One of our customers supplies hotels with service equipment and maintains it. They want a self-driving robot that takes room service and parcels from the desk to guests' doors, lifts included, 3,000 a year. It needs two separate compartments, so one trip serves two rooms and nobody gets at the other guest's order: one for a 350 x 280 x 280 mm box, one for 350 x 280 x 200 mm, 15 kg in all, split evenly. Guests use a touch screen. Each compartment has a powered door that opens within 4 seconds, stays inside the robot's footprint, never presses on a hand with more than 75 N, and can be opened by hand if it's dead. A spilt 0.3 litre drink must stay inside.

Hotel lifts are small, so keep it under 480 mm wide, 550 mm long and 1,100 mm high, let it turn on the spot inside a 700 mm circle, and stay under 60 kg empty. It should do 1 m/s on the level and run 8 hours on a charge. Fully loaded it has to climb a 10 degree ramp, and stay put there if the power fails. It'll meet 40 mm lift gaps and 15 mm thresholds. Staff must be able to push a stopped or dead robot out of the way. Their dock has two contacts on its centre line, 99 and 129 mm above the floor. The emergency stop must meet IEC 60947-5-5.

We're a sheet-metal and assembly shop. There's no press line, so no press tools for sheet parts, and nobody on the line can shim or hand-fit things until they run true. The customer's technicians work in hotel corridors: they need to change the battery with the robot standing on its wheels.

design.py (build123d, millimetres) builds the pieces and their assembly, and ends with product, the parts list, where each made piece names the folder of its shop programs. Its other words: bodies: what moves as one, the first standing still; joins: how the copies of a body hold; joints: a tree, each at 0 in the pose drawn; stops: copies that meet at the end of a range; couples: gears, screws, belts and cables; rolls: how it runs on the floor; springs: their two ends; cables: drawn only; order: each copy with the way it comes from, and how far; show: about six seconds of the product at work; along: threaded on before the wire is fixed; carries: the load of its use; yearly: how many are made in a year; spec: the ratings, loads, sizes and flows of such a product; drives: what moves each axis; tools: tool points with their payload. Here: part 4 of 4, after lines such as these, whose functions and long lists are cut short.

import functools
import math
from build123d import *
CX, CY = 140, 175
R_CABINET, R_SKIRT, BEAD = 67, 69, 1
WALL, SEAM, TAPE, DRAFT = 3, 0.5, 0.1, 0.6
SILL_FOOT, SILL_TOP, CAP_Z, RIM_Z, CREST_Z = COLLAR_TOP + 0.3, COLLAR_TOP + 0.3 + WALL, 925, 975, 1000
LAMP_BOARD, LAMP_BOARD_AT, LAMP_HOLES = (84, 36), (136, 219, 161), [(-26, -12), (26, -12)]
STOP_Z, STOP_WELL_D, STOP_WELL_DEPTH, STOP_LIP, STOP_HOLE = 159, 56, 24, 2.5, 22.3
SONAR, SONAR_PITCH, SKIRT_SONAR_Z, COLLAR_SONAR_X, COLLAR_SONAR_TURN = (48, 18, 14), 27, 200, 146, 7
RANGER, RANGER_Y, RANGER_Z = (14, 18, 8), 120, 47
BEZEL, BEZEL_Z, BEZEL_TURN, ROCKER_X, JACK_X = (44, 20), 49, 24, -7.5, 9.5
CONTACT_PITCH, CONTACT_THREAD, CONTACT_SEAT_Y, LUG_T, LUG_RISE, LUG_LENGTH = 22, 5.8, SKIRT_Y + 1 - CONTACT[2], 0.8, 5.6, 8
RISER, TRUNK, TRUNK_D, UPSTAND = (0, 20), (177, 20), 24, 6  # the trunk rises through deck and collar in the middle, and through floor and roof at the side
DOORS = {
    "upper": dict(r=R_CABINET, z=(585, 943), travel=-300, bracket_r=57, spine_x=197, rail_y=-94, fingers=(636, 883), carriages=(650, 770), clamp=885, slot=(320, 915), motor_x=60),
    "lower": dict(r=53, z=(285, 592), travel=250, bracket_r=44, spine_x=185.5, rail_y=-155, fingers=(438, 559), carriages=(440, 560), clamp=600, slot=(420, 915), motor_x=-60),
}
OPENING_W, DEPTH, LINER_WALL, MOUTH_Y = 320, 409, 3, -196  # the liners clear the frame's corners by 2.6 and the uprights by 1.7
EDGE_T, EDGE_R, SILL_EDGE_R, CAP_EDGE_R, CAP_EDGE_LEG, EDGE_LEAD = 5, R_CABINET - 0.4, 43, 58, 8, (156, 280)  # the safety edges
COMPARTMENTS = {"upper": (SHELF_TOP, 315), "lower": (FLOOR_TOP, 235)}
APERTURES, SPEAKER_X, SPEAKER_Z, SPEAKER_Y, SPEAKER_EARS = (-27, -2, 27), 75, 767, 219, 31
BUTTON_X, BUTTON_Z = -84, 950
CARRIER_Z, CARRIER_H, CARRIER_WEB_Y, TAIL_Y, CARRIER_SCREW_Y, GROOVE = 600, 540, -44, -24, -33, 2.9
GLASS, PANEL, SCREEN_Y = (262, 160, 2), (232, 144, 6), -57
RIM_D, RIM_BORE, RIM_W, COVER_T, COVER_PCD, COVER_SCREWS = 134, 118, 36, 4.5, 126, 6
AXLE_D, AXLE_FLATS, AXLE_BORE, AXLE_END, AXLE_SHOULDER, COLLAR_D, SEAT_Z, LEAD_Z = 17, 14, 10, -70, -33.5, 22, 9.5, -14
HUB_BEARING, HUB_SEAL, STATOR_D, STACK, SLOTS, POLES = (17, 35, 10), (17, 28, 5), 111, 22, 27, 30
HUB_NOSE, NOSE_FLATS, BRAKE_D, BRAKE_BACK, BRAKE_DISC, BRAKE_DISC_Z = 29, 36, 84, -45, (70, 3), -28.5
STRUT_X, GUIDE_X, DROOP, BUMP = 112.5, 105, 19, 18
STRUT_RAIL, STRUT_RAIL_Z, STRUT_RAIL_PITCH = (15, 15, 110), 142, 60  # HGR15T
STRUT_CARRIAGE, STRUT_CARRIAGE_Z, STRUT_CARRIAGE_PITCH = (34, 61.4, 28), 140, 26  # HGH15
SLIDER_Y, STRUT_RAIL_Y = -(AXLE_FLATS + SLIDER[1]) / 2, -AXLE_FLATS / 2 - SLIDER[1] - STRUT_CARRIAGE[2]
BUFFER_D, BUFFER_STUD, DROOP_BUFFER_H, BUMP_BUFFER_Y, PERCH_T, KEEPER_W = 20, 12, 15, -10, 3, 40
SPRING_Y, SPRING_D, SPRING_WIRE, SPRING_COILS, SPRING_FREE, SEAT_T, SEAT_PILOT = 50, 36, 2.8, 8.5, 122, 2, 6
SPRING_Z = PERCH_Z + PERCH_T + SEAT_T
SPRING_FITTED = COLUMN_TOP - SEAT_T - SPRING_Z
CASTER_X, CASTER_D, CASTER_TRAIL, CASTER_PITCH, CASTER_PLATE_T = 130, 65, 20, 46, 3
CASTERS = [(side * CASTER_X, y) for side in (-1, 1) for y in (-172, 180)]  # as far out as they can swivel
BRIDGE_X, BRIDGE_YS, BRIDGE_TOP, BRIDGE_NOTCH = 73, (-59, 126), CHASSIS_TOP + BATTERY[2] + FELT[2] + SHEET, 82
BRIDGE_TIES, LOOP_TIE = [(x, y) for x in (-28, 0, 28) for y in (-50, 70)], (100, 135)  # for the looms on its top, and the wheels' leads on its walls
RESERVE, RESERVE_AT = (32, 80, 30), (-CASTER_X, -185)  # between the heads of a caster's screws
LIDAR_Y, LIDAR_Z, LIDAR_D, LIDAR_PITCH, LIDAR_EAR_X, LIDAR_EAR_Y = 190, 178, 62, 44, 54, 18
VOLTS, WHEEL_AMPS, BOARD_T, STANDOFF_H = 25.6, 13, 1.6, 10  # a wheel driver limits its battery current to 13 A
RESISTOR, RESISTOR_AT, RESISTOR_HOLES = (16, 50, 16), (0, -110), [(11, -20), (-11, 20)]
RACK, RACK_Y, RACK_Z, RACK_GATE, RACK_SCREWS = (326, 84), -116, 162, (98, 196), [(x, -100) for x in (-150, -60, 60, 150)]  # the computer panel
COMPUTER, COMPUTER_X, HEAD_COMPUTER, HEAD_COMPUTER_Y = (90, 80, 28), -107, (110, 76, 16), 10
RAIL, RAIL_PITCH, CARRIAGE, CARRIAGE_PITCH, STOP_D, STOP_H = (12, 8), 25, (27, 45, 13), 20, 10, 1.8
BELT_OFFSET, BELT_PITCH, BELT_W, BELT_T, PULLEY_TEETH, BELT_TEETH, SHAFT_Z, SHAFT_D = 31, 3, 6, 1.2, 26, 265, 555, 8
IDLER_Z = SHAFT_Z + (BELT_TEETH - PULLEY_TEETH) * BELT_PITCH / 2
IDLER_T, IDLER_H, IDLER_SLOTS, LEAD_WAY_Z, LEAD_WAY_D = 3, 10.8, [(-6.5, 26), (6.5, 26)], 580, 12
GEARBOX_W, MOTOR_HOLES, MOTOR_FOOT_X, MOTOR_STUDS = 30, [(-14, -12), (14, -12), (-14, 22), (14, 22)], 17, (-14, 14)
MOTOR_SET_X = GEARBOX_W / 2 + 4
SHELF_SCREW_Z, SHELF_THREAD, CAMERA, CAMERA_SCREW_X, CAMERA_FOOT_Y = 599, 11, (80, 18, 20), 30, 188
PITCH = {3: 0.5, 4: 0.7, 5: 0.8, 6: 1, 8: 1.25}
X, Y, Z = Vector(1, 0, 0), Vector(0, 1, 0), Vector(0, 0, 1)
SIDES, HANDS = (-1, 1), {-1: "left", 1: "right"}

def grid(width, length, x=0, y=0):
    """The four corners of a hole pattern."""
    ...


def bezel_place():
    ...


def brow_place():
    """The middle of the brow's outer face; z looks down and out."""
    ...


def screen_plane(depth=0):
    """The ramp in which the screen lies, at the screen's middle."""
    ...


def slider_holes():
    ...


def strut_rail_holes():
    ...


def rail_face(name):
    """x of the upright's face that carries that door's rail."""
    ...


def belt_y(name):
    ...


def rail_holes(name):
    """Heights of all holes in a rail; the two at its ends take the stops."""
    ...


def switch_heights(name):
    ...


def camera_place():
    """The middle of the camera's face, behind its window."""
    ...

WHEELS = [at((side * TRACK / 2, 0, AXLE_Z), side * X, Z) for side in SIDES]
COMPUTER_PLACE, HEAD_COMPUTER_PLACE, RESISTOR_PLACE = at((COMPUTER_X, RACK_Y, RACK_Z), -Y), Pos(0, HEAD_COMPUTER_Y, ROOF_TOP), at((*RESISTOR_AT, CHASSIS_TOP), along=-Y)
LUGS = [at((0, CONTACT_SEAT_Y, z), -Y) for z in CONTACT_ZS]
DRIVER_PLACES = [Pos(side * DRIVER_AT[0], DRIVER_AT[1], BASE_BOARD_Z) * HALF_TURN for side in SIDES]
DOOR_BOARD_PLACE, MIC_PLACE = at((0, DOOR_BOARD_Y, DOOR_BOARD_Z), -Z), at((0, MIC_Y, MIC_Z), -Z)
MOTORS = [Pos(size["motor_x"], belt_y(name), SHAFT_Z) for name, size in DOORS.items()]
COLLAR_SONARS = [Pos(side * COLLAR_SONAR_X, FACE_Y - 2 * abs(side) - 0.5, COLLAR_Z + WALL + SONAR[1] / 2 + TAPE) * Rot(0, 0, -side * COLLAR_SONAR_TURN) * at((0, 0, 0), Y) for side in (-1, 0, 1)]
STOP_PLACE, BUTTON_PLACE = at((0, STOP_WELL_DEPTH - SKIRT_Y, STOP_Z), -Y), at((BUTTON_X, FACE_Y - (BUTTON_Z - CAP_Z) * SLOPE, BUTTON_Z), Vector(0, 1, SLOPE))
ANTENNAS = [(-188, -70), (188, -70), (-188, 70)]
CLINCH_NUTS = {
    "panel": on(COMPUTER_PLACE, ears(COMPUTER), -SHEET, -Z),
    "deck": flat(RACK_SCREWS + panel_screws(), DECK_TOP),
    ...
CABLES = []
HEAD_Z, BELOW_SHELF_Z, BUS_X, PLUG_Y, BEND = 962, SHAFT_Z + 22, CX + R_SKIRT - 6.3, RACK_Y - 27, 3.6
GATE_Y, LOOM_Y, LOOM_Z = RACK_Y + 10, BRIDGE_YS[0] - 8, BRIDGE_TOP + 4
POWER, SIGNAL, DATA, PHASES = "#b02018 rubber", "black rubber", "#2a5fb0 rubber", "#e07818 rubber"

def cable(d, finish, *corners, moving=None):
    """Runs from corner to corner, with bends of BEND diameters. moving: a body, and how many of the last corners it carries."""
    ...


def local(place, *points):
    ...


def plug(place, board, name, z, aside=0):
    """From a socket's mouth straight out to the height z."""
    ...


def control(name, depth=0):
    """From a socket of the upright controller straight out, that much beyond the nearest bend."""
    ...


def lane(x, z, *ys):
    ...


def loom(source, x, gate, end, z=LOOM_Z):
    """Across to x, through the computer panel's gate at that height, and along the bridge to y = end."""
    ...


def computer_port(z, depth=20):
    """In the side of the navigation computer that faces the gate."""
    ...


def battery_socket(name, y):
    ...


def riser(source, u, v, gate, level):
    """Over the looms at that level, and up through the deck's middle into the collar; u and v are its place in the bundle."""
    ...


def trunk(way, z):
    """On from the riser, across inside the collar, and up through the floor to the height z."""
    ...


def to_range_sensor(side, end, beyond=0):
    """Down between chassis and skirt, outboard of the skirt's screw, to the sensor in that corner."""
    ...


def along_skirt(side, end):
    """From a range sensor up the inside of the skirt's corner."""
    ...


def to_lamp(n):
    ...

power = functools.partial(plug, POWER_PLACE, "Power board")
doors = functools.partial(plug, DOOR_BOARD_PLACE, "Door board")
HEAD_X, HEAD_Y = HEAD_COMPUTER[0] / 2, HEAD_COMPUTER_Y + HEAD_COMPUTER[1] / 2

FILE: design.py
# Supply
cable(7, POWER, *power("battery", 142), (-22, -165, 142), (-22, GATE_Y - 10, 142), *lane(-22, LOOM_Z, LOOM_Y - 6, 115), (-55, 155, LOOM_Z), (-55, 226, LOOM_Z), *battery_socket("power", 226))
cable(2.5, DATA, *loom(control("battery", 5), 23, 176, 115), *lane(55, LOOM_Z, 150, 212), *battery_socket("data", 212))
reserve = power("reserve", 112)
cable(2, POWER, *reserve, (RESERVE_AT[0] + RESERVE[0] / 2, reserve[1][1], 112))
cable(3, SIGNAL, *power("stop", STOP_Z), *local(STOP_PLACE, (40, 0, -WALL - 24), (15, 0, -WALL - 24)))
cable(3, SIGNAL, *power("main switch", 118), *local(bezel_place(), (ROCKER_X, 69, -14.5), (ROCKER_X, 2, -14.5)))
cable(3.5, POWER, *power("jack", 123), *local(bezel_place(), (JACK_X, 70, -12.5), (JACK_X, 3.25, -12.5)))
for lug, side, finish in zip(LUGS, SIDES, (POWER, SIGNAL)):
    barrel, bend = local(lug, (0, LUG_RISE, LUG_LENGTH), (0, LUG_RISE, LUG_LENGTH + 9))
    x = 17 + 2 * side
    cable(2.5, finish, *power("dock", 160, 4 * side), (x, GATE_Y, 160), *lane(x, LOOM_Z, LOOM_Y, 120), *lane(x + 30, LOOM_Z, 153, bend.Y + 5 + 2 * side), (x + 10, bend.Y - 2 + 2 * side, bend.Z + 12), bend, barrel)
for side in SIDES:
    (tag,) = local(RESISTOR_PLACE, (1.25, side * (RESISTOR[1] / 2 + 3), RESISTOR[2] / 2))
    cable(2.2, POWER, *power("resistor", 123, 3.8 * side), (53 + 3.8 * side, -138 - 3 * side, 113), (tag.X, -138, 108), (tag.X, -123, tag.Z), tag)
cable(3.5, POWER, *power("computer", 132), (-46, -165, 132), (-46, RACK_Y - 20, 132), *computer_port(132))
cable(3, POWER, *loom(power("lidar", 150), -14, 162, 100), *lane(-14, 190, 130, LIDAR_Y - LIDAR_D / 2))
cable(3.2, SIGNAL, *control("supply", 28), *power("controller", 170)[::-1])

# Wheels; their leads arch from a tie on the bridge's wall to the axle, and from the bridge's top to the brake, and follow the strut
for k, (side, hand) in enumerate(HANDS.items()):
    driver, strut = functools.partial(plug, DRIVER_PLACES[k], "Wheel driver"), f"{hand} strut"
    cable(5, POWER, *power(f"{hand} drive", 128), (side * 38, -165, 128), (side * 38, GATE_Y, 128), *lane(side * 38, LOOM_Z, LOOM_Y, 92), *driver("supply", LOOM_Z)[::-1])
    cable(3, DATA, *loom(control(f"{hand} drive", 8 + 3 * side), side * 33, 150, 104), *driver("CAN", LOOM_Z)[::-1])
    x, (tie_y, tie_z) = side * (BRIDGE_X + 3), LOOP_TIE
    for d, finish, socket, lift, y, rise, end in ((4.5, PHASES, "phases", 3, -1.6, 13, (30, -1)), (3, SIGNAL, "encoder", -1, 2.3, 15, (27.5, 0.3 - STACK / 2))):
        inside = local(WHEELS[k], *[(r, -side * y, along) for r, along in ((0, AXLE_END - 18), (0, LEAD_Z), (rise, LEAD_Z + rise), end)])
        arch = lane(inside[0].X, 160 + 2 * lift, 45, y)
        cable(d, finish, *driver(socket, tie_z + lift), *lane(x, tie_z + lift, tie_y + 18, tie_y - 14), *arch, *inside, moving=(strut, 4))
    lead = local(WHEELS[k], (34, -side * 12, BRAKE_BACK - 37), (34, -side * 12, BRAKE_BACK))
    way = loom([*power(f"{hand} brake", 121), (-76 + 7 * side, -173 + 3 * side, 121), (-60, -157 - 3 * side, 121)], side * 44, 121, 80)
    cable(3, SIGNAL, *way, *lane(lead[0].X, LOOM_Z, 80, lead[0].Y), *lead, moving=(strut, 2))

# Lamps and the sensors in the skirt
cable(2.5, SIGNAL, *control("lamp 1", 30), (50, PLUG_Y - 30, 134), (-100, PLUG_Y - 30, 136), (-136, -175, 127), *to_lamp(1)[1:])
cable(2.5, SIGNAL, *control("lamp 2", 20), *to_lamp(2))
for n, side in ((3, 1), (4, -1)):
    cable(2.5, SIGNAL, *loom(control(f"lamp {n}"), side * 28, 167 + 2 * side, 110), (side * 70, 165, LOOM_Z), (side * LAMP_BOARD_AT[0], 180, 127), *to_lamp(n)[1:])
for side, hand in HANDS.items():
    socket, x = control(f"{hand} side", 19 - 3 * side), side * (CX + R_SKIRT - WALL - 1.6)
    cable(2.5, SIGNAL, *socket, (side * 172, socket[1][1], 150 - 7 * side), *lane(side * 166.5, 205, -140, -95), *lane(side * 180, 205, -60, 0), (x, 0, 205), (x, 0, RANGER_Z + RANGER[1] / 2))
    cable(2.5, SIGNAL, *along_skirt(side, -1), (side * SONAR[0] / 2, -234, SKIRT_SONAR_Z))
cable(2.5, SIGNAL, *control("door end"), (108, PLUG_Y - 8, 108), (185, -159, 130), *to_range_sensor(1, -1, 5))
cable(2.5, SIGNAL, *loom(control("sensor end", 10), 30, 182, 108, LOOM_Z + 4), (185, 150, LOOM_Z + 4), (185, 159, 135), *to_range_sensor(1, 1, 5))
cable(2.5, SIGNAL, *along_skirt(1, 1), *along_skirt(-1, 1)[::-1])

# Computers and trunk
socket = control("computer", 20)
cable(2.5, DATA, *socket, *lane(COMPUTER_X + COMPUTER[0] / 2 - 4, socket[0].Z, PLUG_Y - 20, RACK_Y - COMPUTER[2]))
cable(4, DATA, *loom(computer_port(155), 10, 155, 100), *lane(10, 196, 130, LIDAR_Y - LIDAR_D / 2))
cable(4, DATA, *trunk(riser(computer_port(184), -3.5, 0, 184, 192), HEAD_Z + 3), (HEAD_X, TRUNK[1], HEAD_Z + 3))
cable(4, POWER, *trunk(riser([*power("head", 118), (15, -159, 138)], 3.5, -5, 190, 196), HEAD_Z + 3), (HEAD_X, TRUNK[1] - 5, HEAD_Z + 3))
camera_side, camera_lead = local(camera_place(), (CAMERA[0] / 2, 0, -10), (150, 0, -10))
cable(3.5, DATA, *trunk(riser(computer_port(176), -3.5, 5, 176, 187), 925), (192, 100, 925), (192, 185, 925), camera_lead, camera_side)
cable(4, POWER, *trunk(riser([*power("doors", 150), (45, -158, 172)], 3.5, 5, 172, 187), 560), (TRUNK[0] + 3.5, 60, 560), (100, 133, 560), *doors("supply", 560)[::-1])
cable(3, DATA, *trunk(riser(control("doors", 22), -3.5, -5, 191, 196), 550), (100, 15, 550), *doors("CAN", 550)[::-1])

# Sonars in the collar, one after the other
backs = [[local(place, (x, 0, -SONAR[2]), (x, 0, -SONAR[2] - 16)) for x in (-12, 12)] for place in COLLAR_SONARS]
cable(2.5, SIGNAL, *riser(control("collar", 34), -8.5, 0, 190, 196), (-160, 100, 264), *backs[0][0][::-1])
for k in (2, 1):
    cable(2.5, SIGNAL, *backs[k][0], *backs[k - 1][1][::-1])

# Door drives
for name, motor in zip(DOORS, MOTORS):
    cable(4, PHASES, *doors(f"{name} motor", BELOW_SHELF_Z), *local(motor, (0, 120, 22), (0, 91, 22)))
x, y = rail_face("upper") + 2, belt_y("upper") + 4
high, low = [z - 5 for z in switch_heights("upper")]
cable(2, SIGNAL, *doors("limit 3", 572), (x, -8, 572), (x, -8, high), (x, y, high))
cable(2, SIGNAL, *doors("limit 4", low), (130, 70, low), (150, -17, low), (x, -17, low), (x, y, low))
x, y = rail_face("lower") + 2.5, belt_y("lower")
low, high = [z - 11.5 for z in switch_heights("lower")]
cable(2, SIGNAL, *doors("limit 1", 584), (104, 30, 584), (104, y + 2, LEAD_WAY_Z - 1), (x, y + 2, LEAD_WAY_Z - 1), (x, y + 2, low))
cable(2, SIGNAL, *doors("limit 2", 584), (112, 34, 584), (112, y + 6, LEAD_WAY_Z - 1), (x, y + 6, LEAD_WAY_Z - 1), (x, y + 6, high - 40), (x, y, high - 20), (x, y, high))
x, z = EDGE_LEAD
behind = [*lane(x, z, -CY - math.sqrt(SILL_EDGE_R**2 - (x - CX) ** 2), -200), *lane(171, z, -190, -178), (171, -178, 563)]  # behind the door frame, round the liner's corner
cable(2, SIGNAL, *behind, *lane(125, 563, -178, 40), *doors("lower edge", 563)[::-1])
x, y = TRUNK[0], TRUNK[1] - 9
cable(2, SIGNAL, *lane(120, HEAD_Z - 7, -CY - CAP_EDGE_R, -215), (160, -150, HEAD_Z - 5), (160, y, HEAD_Z - 4), (x, y, HEAD_Z - 4), (x, y, 566), (125, y, 566), *doors("upper edge", 566)[::-1])

# Top
cable(1, "#c89030 plastic", *local(Location(screen_plane(GLASS[2] + PANEL[2])), (0, -30, 0), (0, -30, -10)), (0, -150, HEAD_Z + 3), *lane(0, HEAD_Z - 6, -150, HEAD_Y - HEAD_COMPUTER[1]))
cable(3, SIGNAL, *plug(MIC_PLACE, "Microphone board", "audio", 955), *lane(90, 955, 121, 75), *lane(15, 956, 75, HEAD_Y))
for side in SIDES:
    cable(2.5, SIGNAL, (side * SPEAKER_X, SPEAKER_Y - 15, SPEAKER_Z + 15), (side * SPEAKER_X, SPEAKER_Y - 15, HEAD_Z - 2), *lane(side * 45, HEAD_Z - 2, 100, HEAD_Y))
cable(2, SIGNAL, *local(BUTTON_PLACE, (-2, 0, -18), (-2, 0, -28)), *lane(BUTTON_X - 2, HEAD_Z - 4, 200, 160), (-160, 100, HEAD_Z - 4), (BUTTON_X, 24, HEAD_Z - 4), (-HEAD_X, 24, HEAD_Z - 4))
cable(2.5, SIGNAL, *trunk(riser([*power("release", 156), (-40, -152, 181)], 3.5, 0, 181, 191.5), HEAD_Z - 5), *lane(TRUNK[0] + 22, HEAD_Z - 5, TRUNK[1], 60), *lane(150, HEAD_Z - 6, 110, 171), *lane(BUTTON_X + 2, HEAD_Z - 6, 171, 200), *local(BUTTON_PLACE, (2, 0, -28), (2, 0, -18)))
for x, y in ANTENNAS:
    side, port = math.copysign(1, x), math.copysign(12, y)
    cable(1.2, SIGNAL, (x, y, RIM_Z - WALL - 0.6), (x, y, HEAD_Z), (side * 160, 2 * y, HEAD_Z), (side * 100, 2 * y, HEAD_Z), (side * 75, port, HEAD_Z), (side * HEAD_X, port, HEAD_Z))


# ================================================================ The product
def copies(name, first=1, count=1):
    return [f"{name}-{k}" for k in range(first, first + count)]


def share(index, **counts):
    """The copies that belong to one of several like units: so many of each piece to a unit."""
    return [copy for name, count in counts.items() for copy in copies(name.replace("_", " "), index * count + 1, count)]


def clinched(*places):
    """The clinch nuts in those places."""
    owners = [place for place, nuts in CLINCH_NUTS.items() for _ in nuts]
    return [f"Clinch nut-{n}" for n, place in enumerate(owners, 1) if place in places]


def put(names, way=None, travel=0):
    step = {"put": [names] if isinstance(names, str) else names}
    return step | ({"from": [round(v, 4) for v in way], "travel": travel} if way else {})


def group(name, steps, way, travel):
    return [{"group": name, "steps": steps}, put("@" + name, way, travel)]


def made(name, material, finish):
    return {name: {"folder": name.lower().replace(" ", "_"), "material": material, "finish": finish}}


def bought(name, what, finish, material, grams, threads=None):
    return {name: {"bought": what, "finish": finish, "material": material, "grams": grams} | ({"threads": threads} if threads else {})}


def tapped(size, starts, way, depth, male=False, pitch=None):
    return [{"male": male, "d": size, "pitch": pitch or PITCH[size], "from": list(start), "to": list(Vector(start) + way * depth)} for start in starts]


WHITE, BLACK, ZINC, GREY = "#f4f4f2 paint", "black paint", "zinc steel", "#b4b4b8 paint"
STATOR = "frameless outrunner hub motor 24 V 200 W, 27 slots, 6 N m rated, 15 A peak: stator"
CASTER = "twin-wheel swivel castor 65 mm, plate 60 x 60, 40 kg"
GEAR_MOTOR = "worm gear motor 24 V 20 W 40:1, 100 rpm, 1 N m, hollow output 8 with a slip clutch at 2 N m, with Hall encoder"
BRAKE = "spring-applied hub motor brake 24 V, 8 N m, 84 x 21.5, with its economiser: 17 W to lift, 3 W to hold"
STRUT_GUIDE, SEAL_STRIP = "ball rail HGR15T 110 long with one sealed carriage HGH15CA", "self-adhesive closed-cell EPDM foam sealing strip 6 x 2.5"
SAFETY_EDGE = "self-adhesive pressure-sensitive safety edge, 5 thick, formed to its contour, 8.2 kilohm, trips at 15 N"
STOP = "emergency stop switch 22 mm, latching, 2 NC contacts 24 V 3 A"
IDLER = "idler pulley HTD 3M 26 teeth for a 6 mm belt, with ball bearings, bore 5"
DOOR_GUIDES = {name: f"miniature ball rail MGN12H {len(rail_holes(name)) * RAIL_PITCH} long with two carriages" for name in DOORS}
CARRIAGE_THREADS = tapped(3, [(x, y, CARRIAGE[2]) for x, y in grid(CARRIAGE_PITCH, CARRIAGE_PITCH)], -Z, 3.5)

PIECES = {}
for names, material, finish in (
    (("Upper door", "Lower door", "Left skin", "Right skin", "Sensor panel", "Collar", "Door frame"), "ABS", WHITE),
    (("Top cap", "Door end skirt", "Sensor end skirt", "Side panel"), "PC-ABS", WHITE),
    (("Upper liner", "Lower liner"), "ABS", "#e8e6ea plastic"),
    (("Left lens", "Right lens"), "PC", "#cfe6ff plastic"),
    (("Switch bezel", "Wheel arch"), "ABS", "#303234 plastic"),
    (("Camera window",), "acrylic", "black plastic"),
    (("Charging contact",), "copper", "nickel"),
    (("Belt clamp",), "PA6-GF30", "black plastic"),
    (("Chassis",), "mild steel S235", BLACK),
    (("Battery bridge",), "steel DC01", BLACK),
    (("Cabinet floor", "Shelf", "Computer panel", "Lidar bracket", "Camera bracket", "Motor bracket"), "steel DC01", ZINC),
    (("Roof", "Skin carrier", "Brace", "Bearer"), "aluminium 5052-H32", "aluminium"),
    (("Upper left bracket", "Upper right bracket", "Lower left bracket", "Lower right bracket"), "structural steel S355", BLACK),
    (("Strut slider", "Spring perch"), "structural steel S355", ZINC),
    (("Battery stop", "Idler plate"), "mild steel S235", ZINC),
    (("Deck",), "aluminium 5052-H32", GREY),
    (("Strut column", "Spring keeper", "Axle saddle", "Pillar", "Spring seat"), "aluminium 6061-T6", "aluminium"),
    (("Left upright", "Right upright", "Rear upright"), "aluminium 6063-T6", "black anodised aluminium"),
    (("Post", "Rail stop"), "free-cutting steel 11SMnPb30", "blackened steel"),
    (("Axle", "Upper shaft", "Lower shaft"), "steel C45", "blackened steel"),
    (("Rim",), "structural steel S355", "steel"),
    (("Hub cover",), "aluminium A380", "dark grey paint"),
    (("Tyre",), "rubber NR", "black rubber"),
    (("Suspension spring",), "spring steel", "steel"),
    (("Power board", "Wheel driver", "Control board", "Door board", "Lamp board", "Microphone board"), "FR4", "green plastic"),
):
    for name in names:
        PIECES |= made(name, material, finish)
# Machine screws that have no lock nut, and the set screws, come with a locking patch (DIN 267-28)
for what, names in {
    "ISO7380 M3x5": ("Carriage screw",),
    "ISO7380 M3x6": ("Board screw", "Lidar screw", "Door screw", "Camera screw", "Resistor screw", "Lug screw"),
    "ISO7380 M3x8": ("Switch screw", "Contact screw"),
    "ISO7380 M3x12": ("Cover screw",),
    "ISO7380 M3x14": ("Stop screw",),
    "ISO7380 M4x6": ("Skin screw", "Camera bracket screw"),
    "ISO7380 M4x8": ("Skirt screw", "Shelf screw", "Motor screw", "Computer screw", "Frame screw", "Deck screw", "Arch screw", "Bridge screw", "Carrier screw", "Brace back screw"),
    "ISO7380 M4x10": ("Idler plate screw", "Cap screw", "Brace side screw"),
    "ISO7380 M4x14": ("Slider screw",),
    "ISO7380 M5x8": ("Battery stop screw",),
    "ISO7380 M5x16": ("Roof screw",),
    "ISO7380 M5x20": ("Seat screw",),
    "ISO7380 M6x16": ("Caster screw",),
    "ISO7380 M6x25": ("Keeper screw",),
    "ISO4762 M3x8": ("Rail screw",),
    "ISO4762 M5x25": ("Upright screw",),
    "ISO4762 M5x45": ("Strut rail screw",),
    "ISO4762 M8x16": ("Column screw",),
    "ISO4762 M8x30": ("Post screw",),
    "ISO4762 M8x45": ("Saddle screw",),
    "ISO4762 M8x150": ("Pillar screw",),
    "ISO2338 5x16": ("Column dowel",),
    "ISO4026 M3x4": ("Set screw",),
    "ISO10511 M4": ("Motor nut", "Collar nut", "Lidar nut"),
    "ISO7040 M5": ("Idler nut",),
    "ISO7040 M6": ("Caster nut",),
    "DIN137 M3": ("Lug washer",),
    "CLINCH M4": ("Clinch nut",),
    "TAPPING 2.9x9.5": ("Lamp screw", "Speaker screw", "Microphone screw"),
    "TAPPING 3.5x9.5": ("Liner screw",),
    "STUD M4x10": ("Motor stud",),
    "STUD M4x12": ("Collar stud", "Lidar stud"),
    "STUD M5x10": ("Perch stud",),
    "STUD M5x18": ("Idler stud",),
    "STANDOFF M3x10": ("Standoff",),
    "STANDOFF M3x14": ("Base standoff",),
    "INSERT M3x4": ("Door insert",),
    "BEARING 6003": ("Hub bearing inner ring", "Hub bearing outer ring"),
}.items():
    PIECES |= {name: {"bought": what} for name in names}
for row in (
    ("Caster plate", CASTER, ZINC, "steel", 150),
    ("Caster fork", CASTER, "aluminium", "aluminium", 100),
    ("Caster wheels", CASTER, "dark grey rubber", "TPU", 140),
    ("Strut rail", STRUT_GUIDE, "steel", "bearing steel", 160, tapped(5, [(x, STRUT_RAIL_Y, z) for x, z in strut_rail_holes()], Y, 8)),
    ("Strut carriage", STRUT_GUIDE, "steel", "bearing steel", 180, tapped(4, [(x, STRUT_RAIL_Y + STRUT_CARRIAGE[2], z) for x, z in slider_holes()], -Y, 5)),
    ("Diamond pin", "hardened diamond locating pin 5 x 16, press-in shank, relieved head 5 long", "steel", "steel", 2),
    ("Droop buffer", "rubber buffer 20 x 15 with an M6 stud, 70 Shore A", "black rubber", "rubber", 13, tapped(6, [(0, 0, 0)], -Z, BUFFER_STUD, True)),
    ("Bump buffer", "rubber buffer 20 x 8 with an M6 stud, 70 Shore A", "black rubber", "rubber", 10, tapped(6, [(0, 0, 0)], -Z, BUFFER_STUD, True)),
    ("Wheel brake", BRAKE, ZINC, "steel", 620),
    ("Brake disc", BRAKE, "#6a5a48 plastic", "phenolic laminate", 20),
    ("Large washer", "hardened heavy washer DIN 6340, 8.4 x 23 x 4", "blackened steel", "steel", 11),
    ("Wave washer", "wave spring washer 17.4 x 22 x 0.3, free height 2.2, 80 N at 1.2", "steel", "spring steel", 0.3),
    ("Stator core", STATOR, "steel", "electrical steel", 760),
    ("Stator winding", STATOR, "copper", "copper", 380),
    ("Rotor magnets", "frameless outrunner hub motor: rotor ring of 30 NdFeB magnets, 118 x 112 x 22", "nickel", "NdFeB", 165),
    ("Wheel encoder", "magnetic ring encoder head 5 V, 1024 lines, with three Hall sensors", "green plastic", "FR4", 8),
    ("Encoder ring", "multipole magnet ring 49 x 43.4 x 4 for the encoder", "black plastic", "ferrite", 6),
    ("Shaft seal", "radial shaft seal 17 x 28 x 5 NBR", "black rubber", "rubber NBR", 5),
    ("Hub cap", "bore end cap 28 x 5 NBR", "black rubber", "rubber NBR", 5),
    ("Battery", "LiFePO4 battery pack 25.6 V 20 Ah with BMS protection, 40 A fuse, thermistor, charge gauge, XT60 socket and RS485 socket", "#23406e plastic", "ABS", 5000),
    ("Battery pad", "self-adhesive felt strip 20 x 120 x 4", "dark grey rubber", "felt", 3),
    ("Reserve battery", "lithium battery pack 27 V 0.8 Ah of nine CR2 cells, with a 2 A fuse", "#e0a020 plastic", "ABS", 110),
    ("Brake resistor", "aluminium-cased wire-wound resistor 4.7 ohm 50 W", "aluminium", "aluminium", 32),
    ("Ring lug", "crimp ring lug M3 for 1.5 mm2, bent 90 degrees, tinned", "nickel", "copper", 0.8),
    ("Navigation computer", "fanless embedded computer 12 V 15 W with Ethernet, USB and CAN", "black anodised aluminium", "aluminium", 380),
    ("Screen computer", "Android computer 12 V 6 W with audio amplifier, Wi-Fi, 4G and lift radio", "aluminium", "aluminium", 210),
    ("Lidar", "2D time-of-flight lidar 12 V 3 W, 270 degrees, 25 m", "black plastic", "PC", 230, tapped(3, [(x, y, 0) for x, y in grid(LIDAR_PITCH, LIDAR_PITCH)], Z, 6)),
    ("Stop button", STOP, "#c8141e plastic", "PA6", 25, tapped(22, [(0, 0, 0)], -Z, 14, True, 1)),
    ("Stop contacts", "contact block 2 NC with ring nut M22 for the emergency stop switch", "black plastic", "PA6", 30, tapped(22, [(0, 0, -WALL)], -Z, 12, False, 1)),
    ("Main switch", "snap-in rocker switch KCD11 15 x 10, 3 A", "black plastic", "PA6", 3),
    ("Jack nut", "panel nut M8 x 1, 10 across flats", "nickel", "brass", 0.6, tapped(8, [(0, 0, 0)], Z, 2, False, 1)),
    ("Sonar", "ultrasonic range sensor 5 V 0.1 W, two transducers, RS485", "#8c9096 plastic", "ABS", 14),
    ("Range sensor", "time-of-flight range sensor 5 V 0.1 W, RS485", "#303234 plastic", "PC", 3),
    ("Upper rail", DOOR_GUIDES["upper"], "steel", "bearing steel", 325),
    ("Lower rail", DOOR_GUIDES["lower"], "steel", "bearing steel", 293),
    ("Upper carriage", DOOR_GUIDES["upper"], "steel", "bearing steel", 54, CARRIAGE_THREADS),
    ("Lower carriage", DOOR_GUIDES["lower"], "steel", "bearing steel", 54, CARRIAGE_THREADS),
    ("Door motor", GEAR_MOTOR, ZINC, "steel", 360, tapped(4, [(GEARBOX_W / 2, y, z) for y, z in MOTOR_HOLES], -X, 8)),
    ("Door motor output", GEAR_MOTOR, "steel", "steel", 35, tapped(3, [(-MOTOR_SET_X, 0, 8.5)], -Z, 4.5)),
    ("Shaft bearing outer ring", "flanged ball bearing F688-2RS 8 x 16 x 5", "steel", "bearing steel", 3),
    ("Shaft bearing inner ring", "flanged ball bearing F688-2RS 8 x 16 x 5", "steel", "bearing steel", 1.5),
    ("Pulley", "timing pulley HTD 3M 26 teeth for a 6 mm belt, bore 8", "aluminium", "aluminium", 12, tapped(3, [(8, 0, 15.5)], -X, 4)),
    ("Idler", IDLER, "aluminium", "aluminium", 10),
    ("Idler sleeve", IDLER, "steel", "steel", 3),
    ("Belt", f"timing belt HTD {BELT_TEETH * BELT_PITCH}-3M-6", "black rubber", "rubber CR", 12),
    ("Limit switch", "flat inductive proximity sensor 8 mm, 24 V, range 4 mm", "#e0a020 plastic", "PBT", 6),
    ("Lead bushing", "cable bushing for a 12 mm hole, nylon", "black plastic", "PA6", 0.3),
    ("Trunk bushing", "cable bushing for a 24 mm hole, nylon", "black plastic", "PA6", 0.6),
    ("Lead sleeve", "silicone cable sleeve 8.6 x 9.4", "black rubber", "silicone", 1),
    ("Clamp screw", "thread-forming button head screw for plastics 3 x 8", ZINC, "steel", 0.5, tapped(3, [(0, 0, 0)], -Z, 8, True, -1.1)),
    ("Upper seal", SEAL_STRIP, "light grey rubber", "foam EPDM", 3),
    ("Lower seal", SEAL_STRIP, "light grey rubber", "foam EPDM", 3),
    ("Upper safety edge", SAFETY_EDGE, "#f0f0ee rubber", "rubber EPDM", 45),
    ("Lower safety edge", SAFETY_EDGE, "#f0f0ee rubber", "rubber EPDM", 55),
    ("Speaker", "loudspeaker 50 mm 4 ohm 3 W", "black plastic", "steel", 55),
    ("Depth camera", "structured-light depth camera USB 5 V 2 W", "black plastic", "aluminium", 45, tapped(3, [(side * CAMERA_SCREW_X, -CAMERA[1] / 2, -10) for side in SIDES], Y, 6)),
    ("Touch screen", "10.1 inch LCD touch screen with cover glass, 12 V 4 W", "#101820 plastic", "glass", 430),
    ("Antenna", "self-adhesive film antenna with coaxial lead", "black plastic", "polyimide", 2),
    ("Head button", "flat push button switch 12 mm, 2 NO, 36 V 2 A", "#e6e6e6 plastic", "PA6", 6, tapped(12, [(0, 0, 0)], -Z, 12, True, 1)),
    ("Button nut", "panel nut M12 x 1, 14 across flats", "nickel", "brass", 1.5, tapped(12, [(0, 0, 0)], Z, 2.5, False, 1)),
):
    PIECES |= bought(*row)
PIECES["Charge jack"] = {"bought": "JACK 5.5x2.1"}
for name in ("Cap screw", "Skirt screw"):
    PIECES[name] |= {"finish": WHITE}
PIECES["Wave washer"] |= {"flexible": True}

BODIES, JOINTS, STOPS, COUPLES, SPRINGS, JOINS, MOTOR_DRIVES, ROLLERS = {"frame": []}, [], [], [], [], [], [], []


def joint(name, kind, on, names, point, axis, **more):
    BODIES[name] = names
    JOINTS.append({"name": name, "type": kind, "on": on, "moves": name, "at": list(point), "axis": list(axis), **more})


def join(how, host, names):
    JOINS.extend([name, host, how] for name in ([names] if isinstance(names, str) else names))


# Struts and hub motors
for k, (side, hand) in enumerate(HANDS.items()):
    strut, wheel, n, x = f"{hand} strut", f"{hand} wheel", k + 1, side * STRUT_X
    slider = share(k, Strut_carriage=1, Strut_slider=1, Slider_screw=4, Axle_saddle=1, Spring_perch=1, Perch_stud=1, Saddle_screw=2) + share(2 * k, Spring_seat=1)
    axle = share(k, Axle=1, Lead_sleeve=1, Stator_core=1, Stator_winding=1, Wheel_encoder=1, Wave_washer=1, Hub_bearing_inner_ring=2, Wheel_brake=1)
    joint(strut, "slide", "frame", slider + axle, (side * GUIDE_X, STRUT_RAIL_Y + STRUT_RAIL[1] / 2, STRUT_CARRIAGE_Z), Z, range=[-DROOP, BUMP])
    joint(wheel, "hinge", strut, share(k, Rim=1, Tyre=1, Rotor_magnets=1, Encoder_ring=1, Hub_cover=2, Hub_bearing_outer_ring=2, Shaft_seal=1, Hub_cap=1, Cover_screw=2 * COVER_SCREWS, Brake_disc=1), WHEELS[k].position, X)
    STOPS += [{"joint": strut, "at": -DROOP, "between": [f"Spring perch-{n}", f"Droop buffer-{n}"]}, {"joint": strut, "at": BUMP, "between": [f"Strut slider-{n}", f"Bump buffer-{n}"]}]
    SPRINGS.append({"copy": f"Suspension spring-{n}", "from": [strut, [x, SPRING_Y, SPRING_Z]], "to": ["frame", [x, SPRING_Y, SPRING_Z + SPRING_FITTED]]})
    MOTOR_DRIVES.append({"joint": wheel, "by": [f"Stator core-{n}", f"Rotor magnets-{n}"], "rated": 6, "peak": 15, "speed": 1014, "brake": True})
    ROLLERS.append([wheel, f"Tyre-{n}"])
    outer, inner = copies("Hub cover", 2 * k + 1, 2)
    join("press", f"Axle-{n}", [f"Stator core-{n}", f"Hub bearing inner ring-{2 * k + 2}"])
    join("press", outer, [f"Hub bearing outer ring-{2 * k + 1}", f"Hub cap-{n}"])
    join("press", inner, [f"Hub bearing outer ring-{2 * k + 2}", f"Shaft seal-{n}"])
    join("press", f"Strut column-{n}", share(k, Column_dowel=1, Diamond_pin=1))
    join("press", f"Spring perch-{n}", f"Perch stud-{n}")
    join("glue", f"Rim-{n}", share(k, Tyre=1, Rotor_magnets=1))
    join("glue", f"Axle-{n}", f"Lead sleeve-{n}")
    join("glue", inner, f"Encoder ring-{n}")
    join("glue", f"Stator core-{n}", f"Wheel encoder-{n}")

# Casters
for n, (x, y) in enumerate(CASTERS, 1):
    joint(f"caster swivel {n}", "hinge", "frame", [f"Caster fork-{n}"], (x, y, 70), Z)
    joint(f"caster wheel {n}", "hinge", f"caster swivel {n}", [f"Caster wheels-{n}"], (x, y - CASTER_TRAIL, CASTER_D / 2), X)
    ROLLERS.append([f"caster wheel {n}", f"Caster wheels-{n}"])

# Doors: the worm gear turns the cross shaft, whose two belts carry the brackets; 1 N m on the pulleys is 80 N at the door, and the driver's limit stands at 52 N.
# The clutch slips at 160 N, so that staff can push a dead door open
for k, (name, size) in enumerate(DOORS.items()):
    slide, shaft, title, travel = f"{name} door", f"{name} shaft", name.title(), size["travel"]
    joint(slide, "slide", "frame", [f"{title} door-1", f"{title} left bracket-1", f"{title} right bracket-1", *copies(f"{title} carriage", 1, 4), *share(k, Carriage_screw=16, Clamp_screw=4, Belt_clamp=2, Door_insert=4, Door_screw=4)], (0, size["rail_y"], size["carriages"][0]), Z, range=sorted((0, travel)))
    joint(shaft, "hinge", "frame", [f"{title} shaft-1", f"Set screw-{5 + k}", *share(k, Door_motor_output=1, Pulley=2, Set_screw=2, Shaft_bearing_inner_ring=2)], (0, belt_y(name), SHAFT_Z), X)
    STOPS += [{"joint": slide, "at": end, "between": [f"{title} carriage-{1 + top}", f"Rail stop-{4 * k + 1 + top}"]} for top, end in enumerate(sorted((0, travel)))]
    COUPLES.append({"follows": shaft, "drive": slide, "between": [f"Belt clamp-{2 * k + 1}", f"Pulley-{2 * k + 1}"], "belt": f"Belt-{2 * k + 1}"})
    MOTOR_DRIVES.append({"joint": slide, "by": [f"Door motor-{k + 1}", f"Door motor output-{k + 1}"], "rated": 80, "peak": 160, "speed": 130, "brake": True})
    join("press", f"{title} door-1", share(k, Door_insert=4))  # set with heat
    for j, (side, hand) in enumerate(HANDS.items()):
        n = 2 * k + j + 1
        joint(f"{name} {hand} idler", "hinge", "frame", [f"Idler-{n}"], (side * rail_face(name), belt_y(name), IDLER_Z), X)
        COUPLES.append({"follows": f"{name} {hand} idler", "drive": shaft, "between": [f"Idler-{n}", f"Pulley-{n}"], "belt": f"Belt-{n}"})
        join("press", f"{hand.title()} upright-1", f"Shaft bearing outer ring-{n}")
        join("press", f"{hand.title()} upright-1", clinched(f"{name} {hand} idler"))
        join("press", f"Idler plate-{n}", f"Idler stud-{n}")

join("press", "Chassis-1", copies("Base standoff", 1, 15))
join("press", "Computer panel-1", copies("Standoff", 1, 4) + clinched("panel"))
join("press", "Shelf-1", copies("Standoff", 5, 4) + copies("Motor stud", 1, 4) + clinched("shelf front", "upper back"))
join("press", "Roof-1", clinched("roof top", "roof left", "roof right", "roof back"))
join("press", "Cabinet floor-1", copies("Collar stud", 1, 6) + clinched("lower back"))
join("press", "Deck-1", copies("Lidar stud", 1, 4) + clinched("deck"))
for host, name in (("Right upright-1", "Lead bushing-1"), *zip(("Deck-1", "Cabinet floor-1", "Roof-1"), copies("Trunk bushing", 1, 3))):
    join("press", host, name)  # their snap fingers are not drawn
# Lenses, bezel, window, screen, antennas, seals, safety edges, felt and reserve battery are held by adhesive tape, the sensors by a bead of silicone
join("glue", "Chassis-1", "Reserve battery-1")
join("glue", "Battery stop-1", "Battery pad-1")
join("glue", "Battery bridge-1", copies("Battery pad", 2, 2))
join("glue", "Door end skirt-1", ["Left lens-1", "Right lens-1", "Sonar-1", "Switch bezel-1", "Range sensor-1", "Range sensor-4"])
join("glue", "Sensor end skirt-1", ["Left lens-2", "Right lens-2", "Range sensor-3", "Range sensor-6"])
join("glue", "Side panel-1", "Range sensor-2")
join("glue", "Side panel-2", "Range sensor-5")
join("glue", "Collar-1", copies("Sonar", 2, 3))
join("glue", "Door frame-1", ["Upper seal-1", "Lower seal-1", "Lower safety edge-1"])
join("glue", "Sensor panel-1", "Camera window-1")
join("glue", "Top cap-1", ["Touch screen-1", "Upper safety edge-1", *copies("Antenna", 1, 3)])
join("snap", "Switch bezel-1", "Main switch-1")


def hub_motor(k):
    """Each bearing is pressed into its cover first; the inner one then guides the magnets over the stator."""
    out, n, outer, inner = SIDES[k] * X, k + 1, 2 * k + 1, 2 * k + 2

    def cover(number, inward):
        return [put(f"Hub cover-{number}"), put(share(number - 1, Hub_bearing_inner_ring=1, Hub_bearing_outer_ring=1), inward, 15)]

    rotor = [
        put(f"Rim-{n}"),
        put(f"Rotor magnets-{n}", -out, 35),
        put(f"Tyre-{n}", out, 45),
        *group(f"inner cover {n}", [*cover(inner, out), put(f"Encoder ring-{n}", out, 10)], -out, 20),
        put(share(inner - 1, Cover_screw=COVER_SCREWS), -out, 16),
    ]
    return [
        put(f"Axle-{n}"),
        {"put": [f"Lead sleeve-{n}"], "in_place": "threaded"},
        put(share(k, Stator_core=1, Stator_winding=1), out, 40),
        put(f"Wheel encoder-{n}", -out, 60),
        *group(f"rotor {n}", rotor, -out, 95),
        put(f"Shaft seal-{n}", -out, 50),
        put(f"Wave washer-{n}", out, 20),
        *group(f"outer cover {n}", [*cover(outer, -out), put(f"Hub cap-{n}", out, 10)], out, 20),
        put(share(outer - 1, Cover_screw=COVER_SCREWS), out, 16),
        put(share(k, Wheel_brake=1, Brake_disc=1), -out, 55),
    ]


def strut_unit(k):
    """A column with its rail, slider and wheel."""
    n = k + 1
    perch = [put(f"Spring perch-{n}"), put(f"Perch stud-{n}", -Z, 15), put(f"Spring seat-{2 * k + 1}", Z, 15)]
    return [
        put(f"Strut column-{n}"),
        put(share(k, Column_dowel=1, Diamond_pin=1), -Z, 20),
        put(share(k, Strut_rail=1, Strut_carriage=1), Y, 10),
        put(share(k, Strut_rail_screw=2), -Y, 50),
        put(f"Strut slider-{n}", Y, 10),
        put(share(k, Slider_screw=4), Y, 20),
        *group(f"hub motor {n}", hub_motor(k), Y, 90),
        put(f"Axle saddle-{n}", Y, 95),
        *group(f"perch {n}", perch, Y, 65),
        put(share(k, Saddle_screw=2), Y, 110),
    ]


def deck_unit():
    """With all that hangs under it."""
    steps = [put("Deck-1"), put([*clinched("deck"), *copies("Lidar stud", 1, 4), "Trunk bushing-1"], Z, 15)]
    return steps + [
        put(copies("Spring keeper", 1, 2), -Z, 15),
        put([*copies("Bump buffer", 1, 2), "Spring seat-2", "Spring seat-4"], -Z, 20),
        put(copies("Seat screw", 1, 2), Z, 25),
        *group("lidar", [put("Lidar bracket-1"), put("Lidar-1", Z, 40), put(copies("Lidar screw", 1, 4), -Z, 10)], -Z, 60),
        put(copies("Lidar nut", 1, 4), -Z, 45),
        *group("computer panel", [put("Computer panel-1"), put(copies("Standoff", 1, 4) + clinched("panel"), Y, 30)], -Z, 45),
        put(copies("Deck screw", 1, 4), -Z, 95),
    ]

def upright_unit(j):
    """A door upright with both rails, bearings and idlers."""
    out, steps = SIDES[j] * X, [put(f"{('Left', 'Right')[j]} upright-1")]
    for k, name in enumerate(DOORS):
        unit = 2 * k + j
        steps += [
            put([f"{name.title()} rail-{j + 1}", *copies(f"{name.title()} carriage", 2 * j + 1, 2)], out, 25),
            put(share(unit, Rail_screw=3, Rail_stop=2), out, 25),
            put(share(unit, Stop_screw=2), out, 25),
            put(share(unit, Shaft_bearing_outer_ring=1, Shaft_bearing_inner_ring=1), out, 25),
            put(clinched(f"{name} {HANDS[SIDES[j]]} idler"), -out, 20),
            *group(f"idler plate {unit + 1}", [put(share(unit, Idler_plate=1)), put(share(unit, Idler_stud=1), -out, 20)], out, 25),
            put(share(unit, Idler_plate_screw=2), out, 25),
            put(share(unit, Idler=1, Idler_sleeve=1), out, 25),
            put(share(unit, Idler_nut=1), out, 25),
        ]
    return steps + ([put([*copies("Limit switch", 1, 4), "Lead bushing-1"], out, 35), put(copies("Switch screw", 1, 4), out, 35)] if j else [])


def shelf_unit():
    steps = [put("Shelf-1"), put(copies("Standoff", 5, 4) + copies("Motor stud", 1, 4), Z, 15), put(clinched("shelf front"), Y, 10), put(clinched("upper back"), -Y, 10)]
    for k in range(2):
        motor = [put(share(k, Motor_bracket=1)), put(share(k, Door_motor=1, Door_motor_output=1), -X, 10), put(share(k, Motor_screw=4), X, 30)]
        steps += [*group(f"door motor {k + 1}", motor, -Z, 40), put(share(k, Motor_nut=2), -Z, 85)]
    steps += [put(["Upper shaft-1", "Lower shaft-1"], X, 420), put(copies("Set screw", 5, 2), Z, 60)]
    return steps + [put("Door board-1", -Z, 30), put(copies("Board screw", 20, 4), -Z, 30)]


def cabinet_frame():
    """The uprights slide onto the shafts, which then line the motors up; the motors' nuts are tightened last."""
    floor = [
        put("Cabinet floor-1"),
        put([*copies("Collar stud", 1, 6), "Trunk bushing-2"], Z, 15),
        put(clinched("lower back"), -Y, 10),
        put(copies("Bearer", 1, 2), -Z, 15),
        put(copies("Post", 1, 4), -Z, 10),
        put(copies("Post screw", 1, 4), Z, 35),
    ]
    steps = shelf_unit() + [
        *group("left upright", upright_unit(0), -X, 45),
        *group("right upright", upright_unit(1), X, 45),
        *[put(f"Rear upright-{k + 1}", side * X, 45) for k, side in enumerate(SIDES)],
        put(copies("Shelf screw", 1, 2), X, 12),
        put(copies("Shelf screw", 3, 2), -X, 12),
        *group("floor", floor, -Z, 40),
        put(copies("Upright screw", 1, 6), -Z, 70),
        put(["Pulley-1", "Pulley-3"], -X, 40),
        put(["Pulley-2", "Pulley-4"], X, 40),
        put(copies("Set screw", 1, 4), Z, 8),
        {"put": copies("Belt", 1, 4), "in_place": "wound"},  # endless, looped over the flanges with the idlers slack
    ]
    collar = [put("Collar-1"), put(copies("Sonar", 2, 3), -Y, 20)]
    return steps + [*group("collar", collar, -Z, 75), put(copies("Collar nut", 1, 6), -Z, 65)]


def hang_door(k, title):
    brackets = [f"{title} left bracket-1", f"{title} right bracket-1"]
    steps = group(f"{title.lower()} door", [put(f"{title} door-1"), put(share(k, Door_insert=4), Y, 70), put(brackets, Y, 70), put(share(k, Door_screw=4), Y, 12)], -Y, 200)
    clamps = [put(share(2 * k + j, Belt_clamp=1), side * X, 40) for j, side in enumerate(SIDES)]
    return clamps + steps + [put(share(2 * k + j, Carriage_screw=8, Clamp_screw=2), side * X, 30) for j, side in enumerate(SIDES)]


def skirt_unit(k, name):
    """Drawn facing -y and turned, so left and right change places at the sensor end."""
    out = SIDES[k] * Y
    steps = [put(name), put([f"Left lens-{k + 1}", f"Right lens-{k + 1}"], out, 70), put(share(k, Lamp_board=2), -out, 20), put(share(k, Lamp_screw=4), -out, 15)]
    return steps + [put(f"Range sensor-{1 + 2 * k}", -X, 15), put(f"Range sensor-{4 + 2 * k}", X, 15)]


BEZEL_OUT, BROW_OUT = Plane(bezel_place()).z_dir, Plane(brow_place()).z_dir
ORDER = [
    put("Chassis-1"),
    put(copies("Base standoff", 1, 15), -Z, 20),
    put(copies("Droop buffer", 1, 2), Z, 40),
    *[put(share(k, Caster_plate=1, Caster_fork=1, Caster_wheels=1), -Z, 20) for k in range(4)],
    *[put([f"Caster nut-{4 * k + 2 * j + n}" for k in range(4) for n in (1, 2)], side * X, 14) for j, side in enumerate(SIDES)],
    put(copies("Caster screw", 1, 16), Z, 20),
    *group("bridge", [put("Battery bridge-1"), put(copies("Battery pad", 2, 2), -Z, 90)], Z, 30),
    *group("rear stop", [put("Battery stop-1"), put("Battery pad-1", Y, 10)], Z, 95),
    put(copies("Bridge screw", 1, 4) + copies("Battery stop screw", 1, 2), Z, 100),
    *[step for k in range(2) for step in group(f"strut {k + 1}", strut_unit(k), Z, 180)],
    put(copies("Column screw", 1, 2), -Z, 100),
    put(copies("Wheel arch", 1, 2), Z, 120),
    put(copies("Arch screw", 1, 4) + copies("Suspension spring", 1, 2), Z, 120),
    put("Battery-1", Y, 300),
    put("Battery stop-2", Z, 120),
    put(copies("Battery stop screw", 3, 2), Z, 120),
    put(["Power board-1", *copies("Wheel driver", 1, 2), "Brake resistor-1", "Reserve battery-1"], Z, 120),
    put(copies("Board screw", 1, 15) + copies("Resistor screw", 1, 2), Z, 120),
    put(copies("Pillar", 1, 4), Z, 125),
    *group("deck", deck_unit(), Z, 100),
    put(copies("Keeper screw", 1, 4), Z, 60),
    put(["Navigation computer-1", "Control board-1"], -Y, 110),
    put(copies("Computer screw", 1, 4) + copies("Board screw", 16, 4), -Y, 110),
    *group("cabinet frame", cabinet_frame(), Z, 45),
    put(copies("Large washer", 1, 4), -Z, 85),
    put(copies("Pillar screw", 1, 4), -Z, 230),
    *[step for k, side in enumerate(SIDES) for step in group(f"side panel {k + 1}", [put(f"Side panel-{k + 1}"), put(f"Range sensor-{2 + 3 * k}", side * X, 15)], side * X, 40)],
    put(copies("Deck screw", 5, 4), -Z, 215),
    put(["Upper liner-1", "Lower liner-1"], -Y, 460),
    put(copies("Liner screw", 1, 4), Y, 40),
    *group("door frame", [put("Door frame-1"), put(["Upper seal-1", "Lower seal-1"], Y, 35), put("Lower safety edge-1", -Y, 70)], -Y, 80),
    put(copies("Frame screw", 1, 4), -Y, 35),
    *group("roof", [
        put("Roof-1"),
        *[put(clinched(f"roof {place}"), way, 10) for place, way in (("top", -Z), ("left", X), ("right", -X), ("back", -Y))],
        put(["Screen computer-1", "Trunk bushing-3"], Z, 10),
        put(copies("Computer screw", 5, 4), Z, 20),
    ], Z, 35),
    put(copies("Roof screw", 1, 6), Z, 25),
    *hang_door(1, "Lower"),
    *hang_door(0, "Upper"),
    *[{"put": [f"Skin carrier-{k + 1}"], "path": [[0, GROOVE, 0], [side * 40, 0, 0]]} for k, side in enumerate(SIDES)],
    *[put(share(k, Carrier_screw=2), side * X, 30) for k, side in enumerate(SIDES)],
    put("Brace-1", Y, 290),
    *[put(share(k, Brace_side_screw=4), side * X, 35) for k, side in enumerate(SIDES)],
    put(copies("Brace back screw", 1, 4), Y, 45),
    *[{"put": [f"{hand.title()} skin-1"], "path": [[0, GROOVE, 0], [0, 0, 5.5], [side * 80, 0, 0]]} for side, hand in HANDS.items()],
    {"group": "sensor panel", "steps": [put("Sensor panel-1"), put("Camera window-1", -BROW_OUT, 15), put(copies("Speaker", 1, 2), -Y, 15), put(copies("Speaker screw", 1, 4), -Y, 25)]},
    {"put": ["@sensor panel"], "path": [[0, 0, 5], [0, 50, 0]]},
    *[put(f"Skin screw-{k + 1}", side * X, 15) for k, side in enumerate(SIDES)],
    put(copies("Skin screw", 3, 2), Y, 15),
    *group("camera", [put("Camera bracket-1"), put("Depth camera-1", BROW_OUT, 25), put(copies("Camera screw", 1, 2), -Plane(brow_place()).y_dir, 10)], Z, 50),
    put(copies("Camera bracket screw", 1, 2), Z, 20),
    *group("top", [
        put("Top cap-1"),
        put(["Microphone board-1", "Upper safety edge-1", *copies("Antenna", 1, 3)], -Z, 55),
        put(copies("Microphone screw", 1, 2), -Z, 55),
        put("Head button-1", Plane(BUTTON_PLACE).z_dir, 25),
        put("Button nut-1", -Plane(BUTTON_PLACE).z_dir, 20),
        put("Touch screen-1", Z, 35),
    ], Z, 60),
    *[put(share(k, Cap_screw=2), side * X, 15) for k, side in enumerate(SIDES)],
    *group("door end", [
        *skirt_unit(0, "Door end skirt-1"),
        put(["Sonar-1", "Stop button-1"], -Y, 45),
        put("Stop contacts-1", Y, 20),
        *group("bezel", [put("Switch bezel-1"), put(["Main switch-1", "Charge jack-1"], BEZEL_OUT, 25), put("Jack nut-1", -BEZEL_OUT, 15)], BEZEL_OUT, 25),
    ], -Y, 170),
    *group("sensor end", [
        *skirt_unit(1, "Sensor end skirt-1"),
        put(copies("Charging contact", 1, 2), Y, 10),
        put(copies("Contact screw", 1, 4) + copies("Ring lug", 1, 2), -Y, 12),
        put(copies("Lug washer", 1, 2), -Y, 12),
        put(copies("Lug screw", 1, 2), -Y, 15),
    ], Y, 170),
    *[put(share(k, Skirt_screw=2), side * X, 15) for k, side in enumerate(SIDES)],
]

product = {
    "name": "Two-compartment hotel delivery robot",
    "yearly": 3000,
    "pieces": PIECES,
    "bodies": BODIES,
    "joins": JOINS,
    "joints": JOINTS,
    "stops": STOPS,
    "couples": COUPLES,
    "springs": SPRINGS,
    "drives": MOTOR_DRIVES,
    # It travels sensor end first. On 10 degrees the loaded robot asks 5.8 N m of each wheel and a friction of 0.48; empty, its leading casters keep 37 N
    "rolls": {"along": [0, 1, 0], "wheels": ROLLERS},
    "tools": [{"on": f"{name.title()} liner-1", "at": [0, 0, floor + LINER_WALL], "payload_kg": 7.5} for name, (floor, _) in COMPARTMENTS.items()],
    "carries": [{"on": [f"{name.title()} liner-1"], "newtons": 75} for name in COMPARTMENTS],
    "cables": CABLES,
    "order": ORDER,
    "show": [
        {"move": {"roll": 500}, "seconds": 1.5},
        {"light": True, "seconds": 0.3},
        {"move": {"upper door": DOORS["upper"]["travel"]}, "seconds": 1.3},
        {"move": {"upper door": 0}, "seconds": 1},
        {"move": {"lower door": DOORS["lower"]["travel"]}, "seconds": 1.1},
        {"move": {"lower door": 0}, "seconds": 0.8},
        {"move": {"roll": 0}, "seconds": 1.5},
    ],
    # watts: the mean draw in service; the drives' peak is 700
    "spec": {"size": [420, 490, 1000], "grams": 53000, "volts": VOLTS, "watts": 50, "run_hours": 8},
}
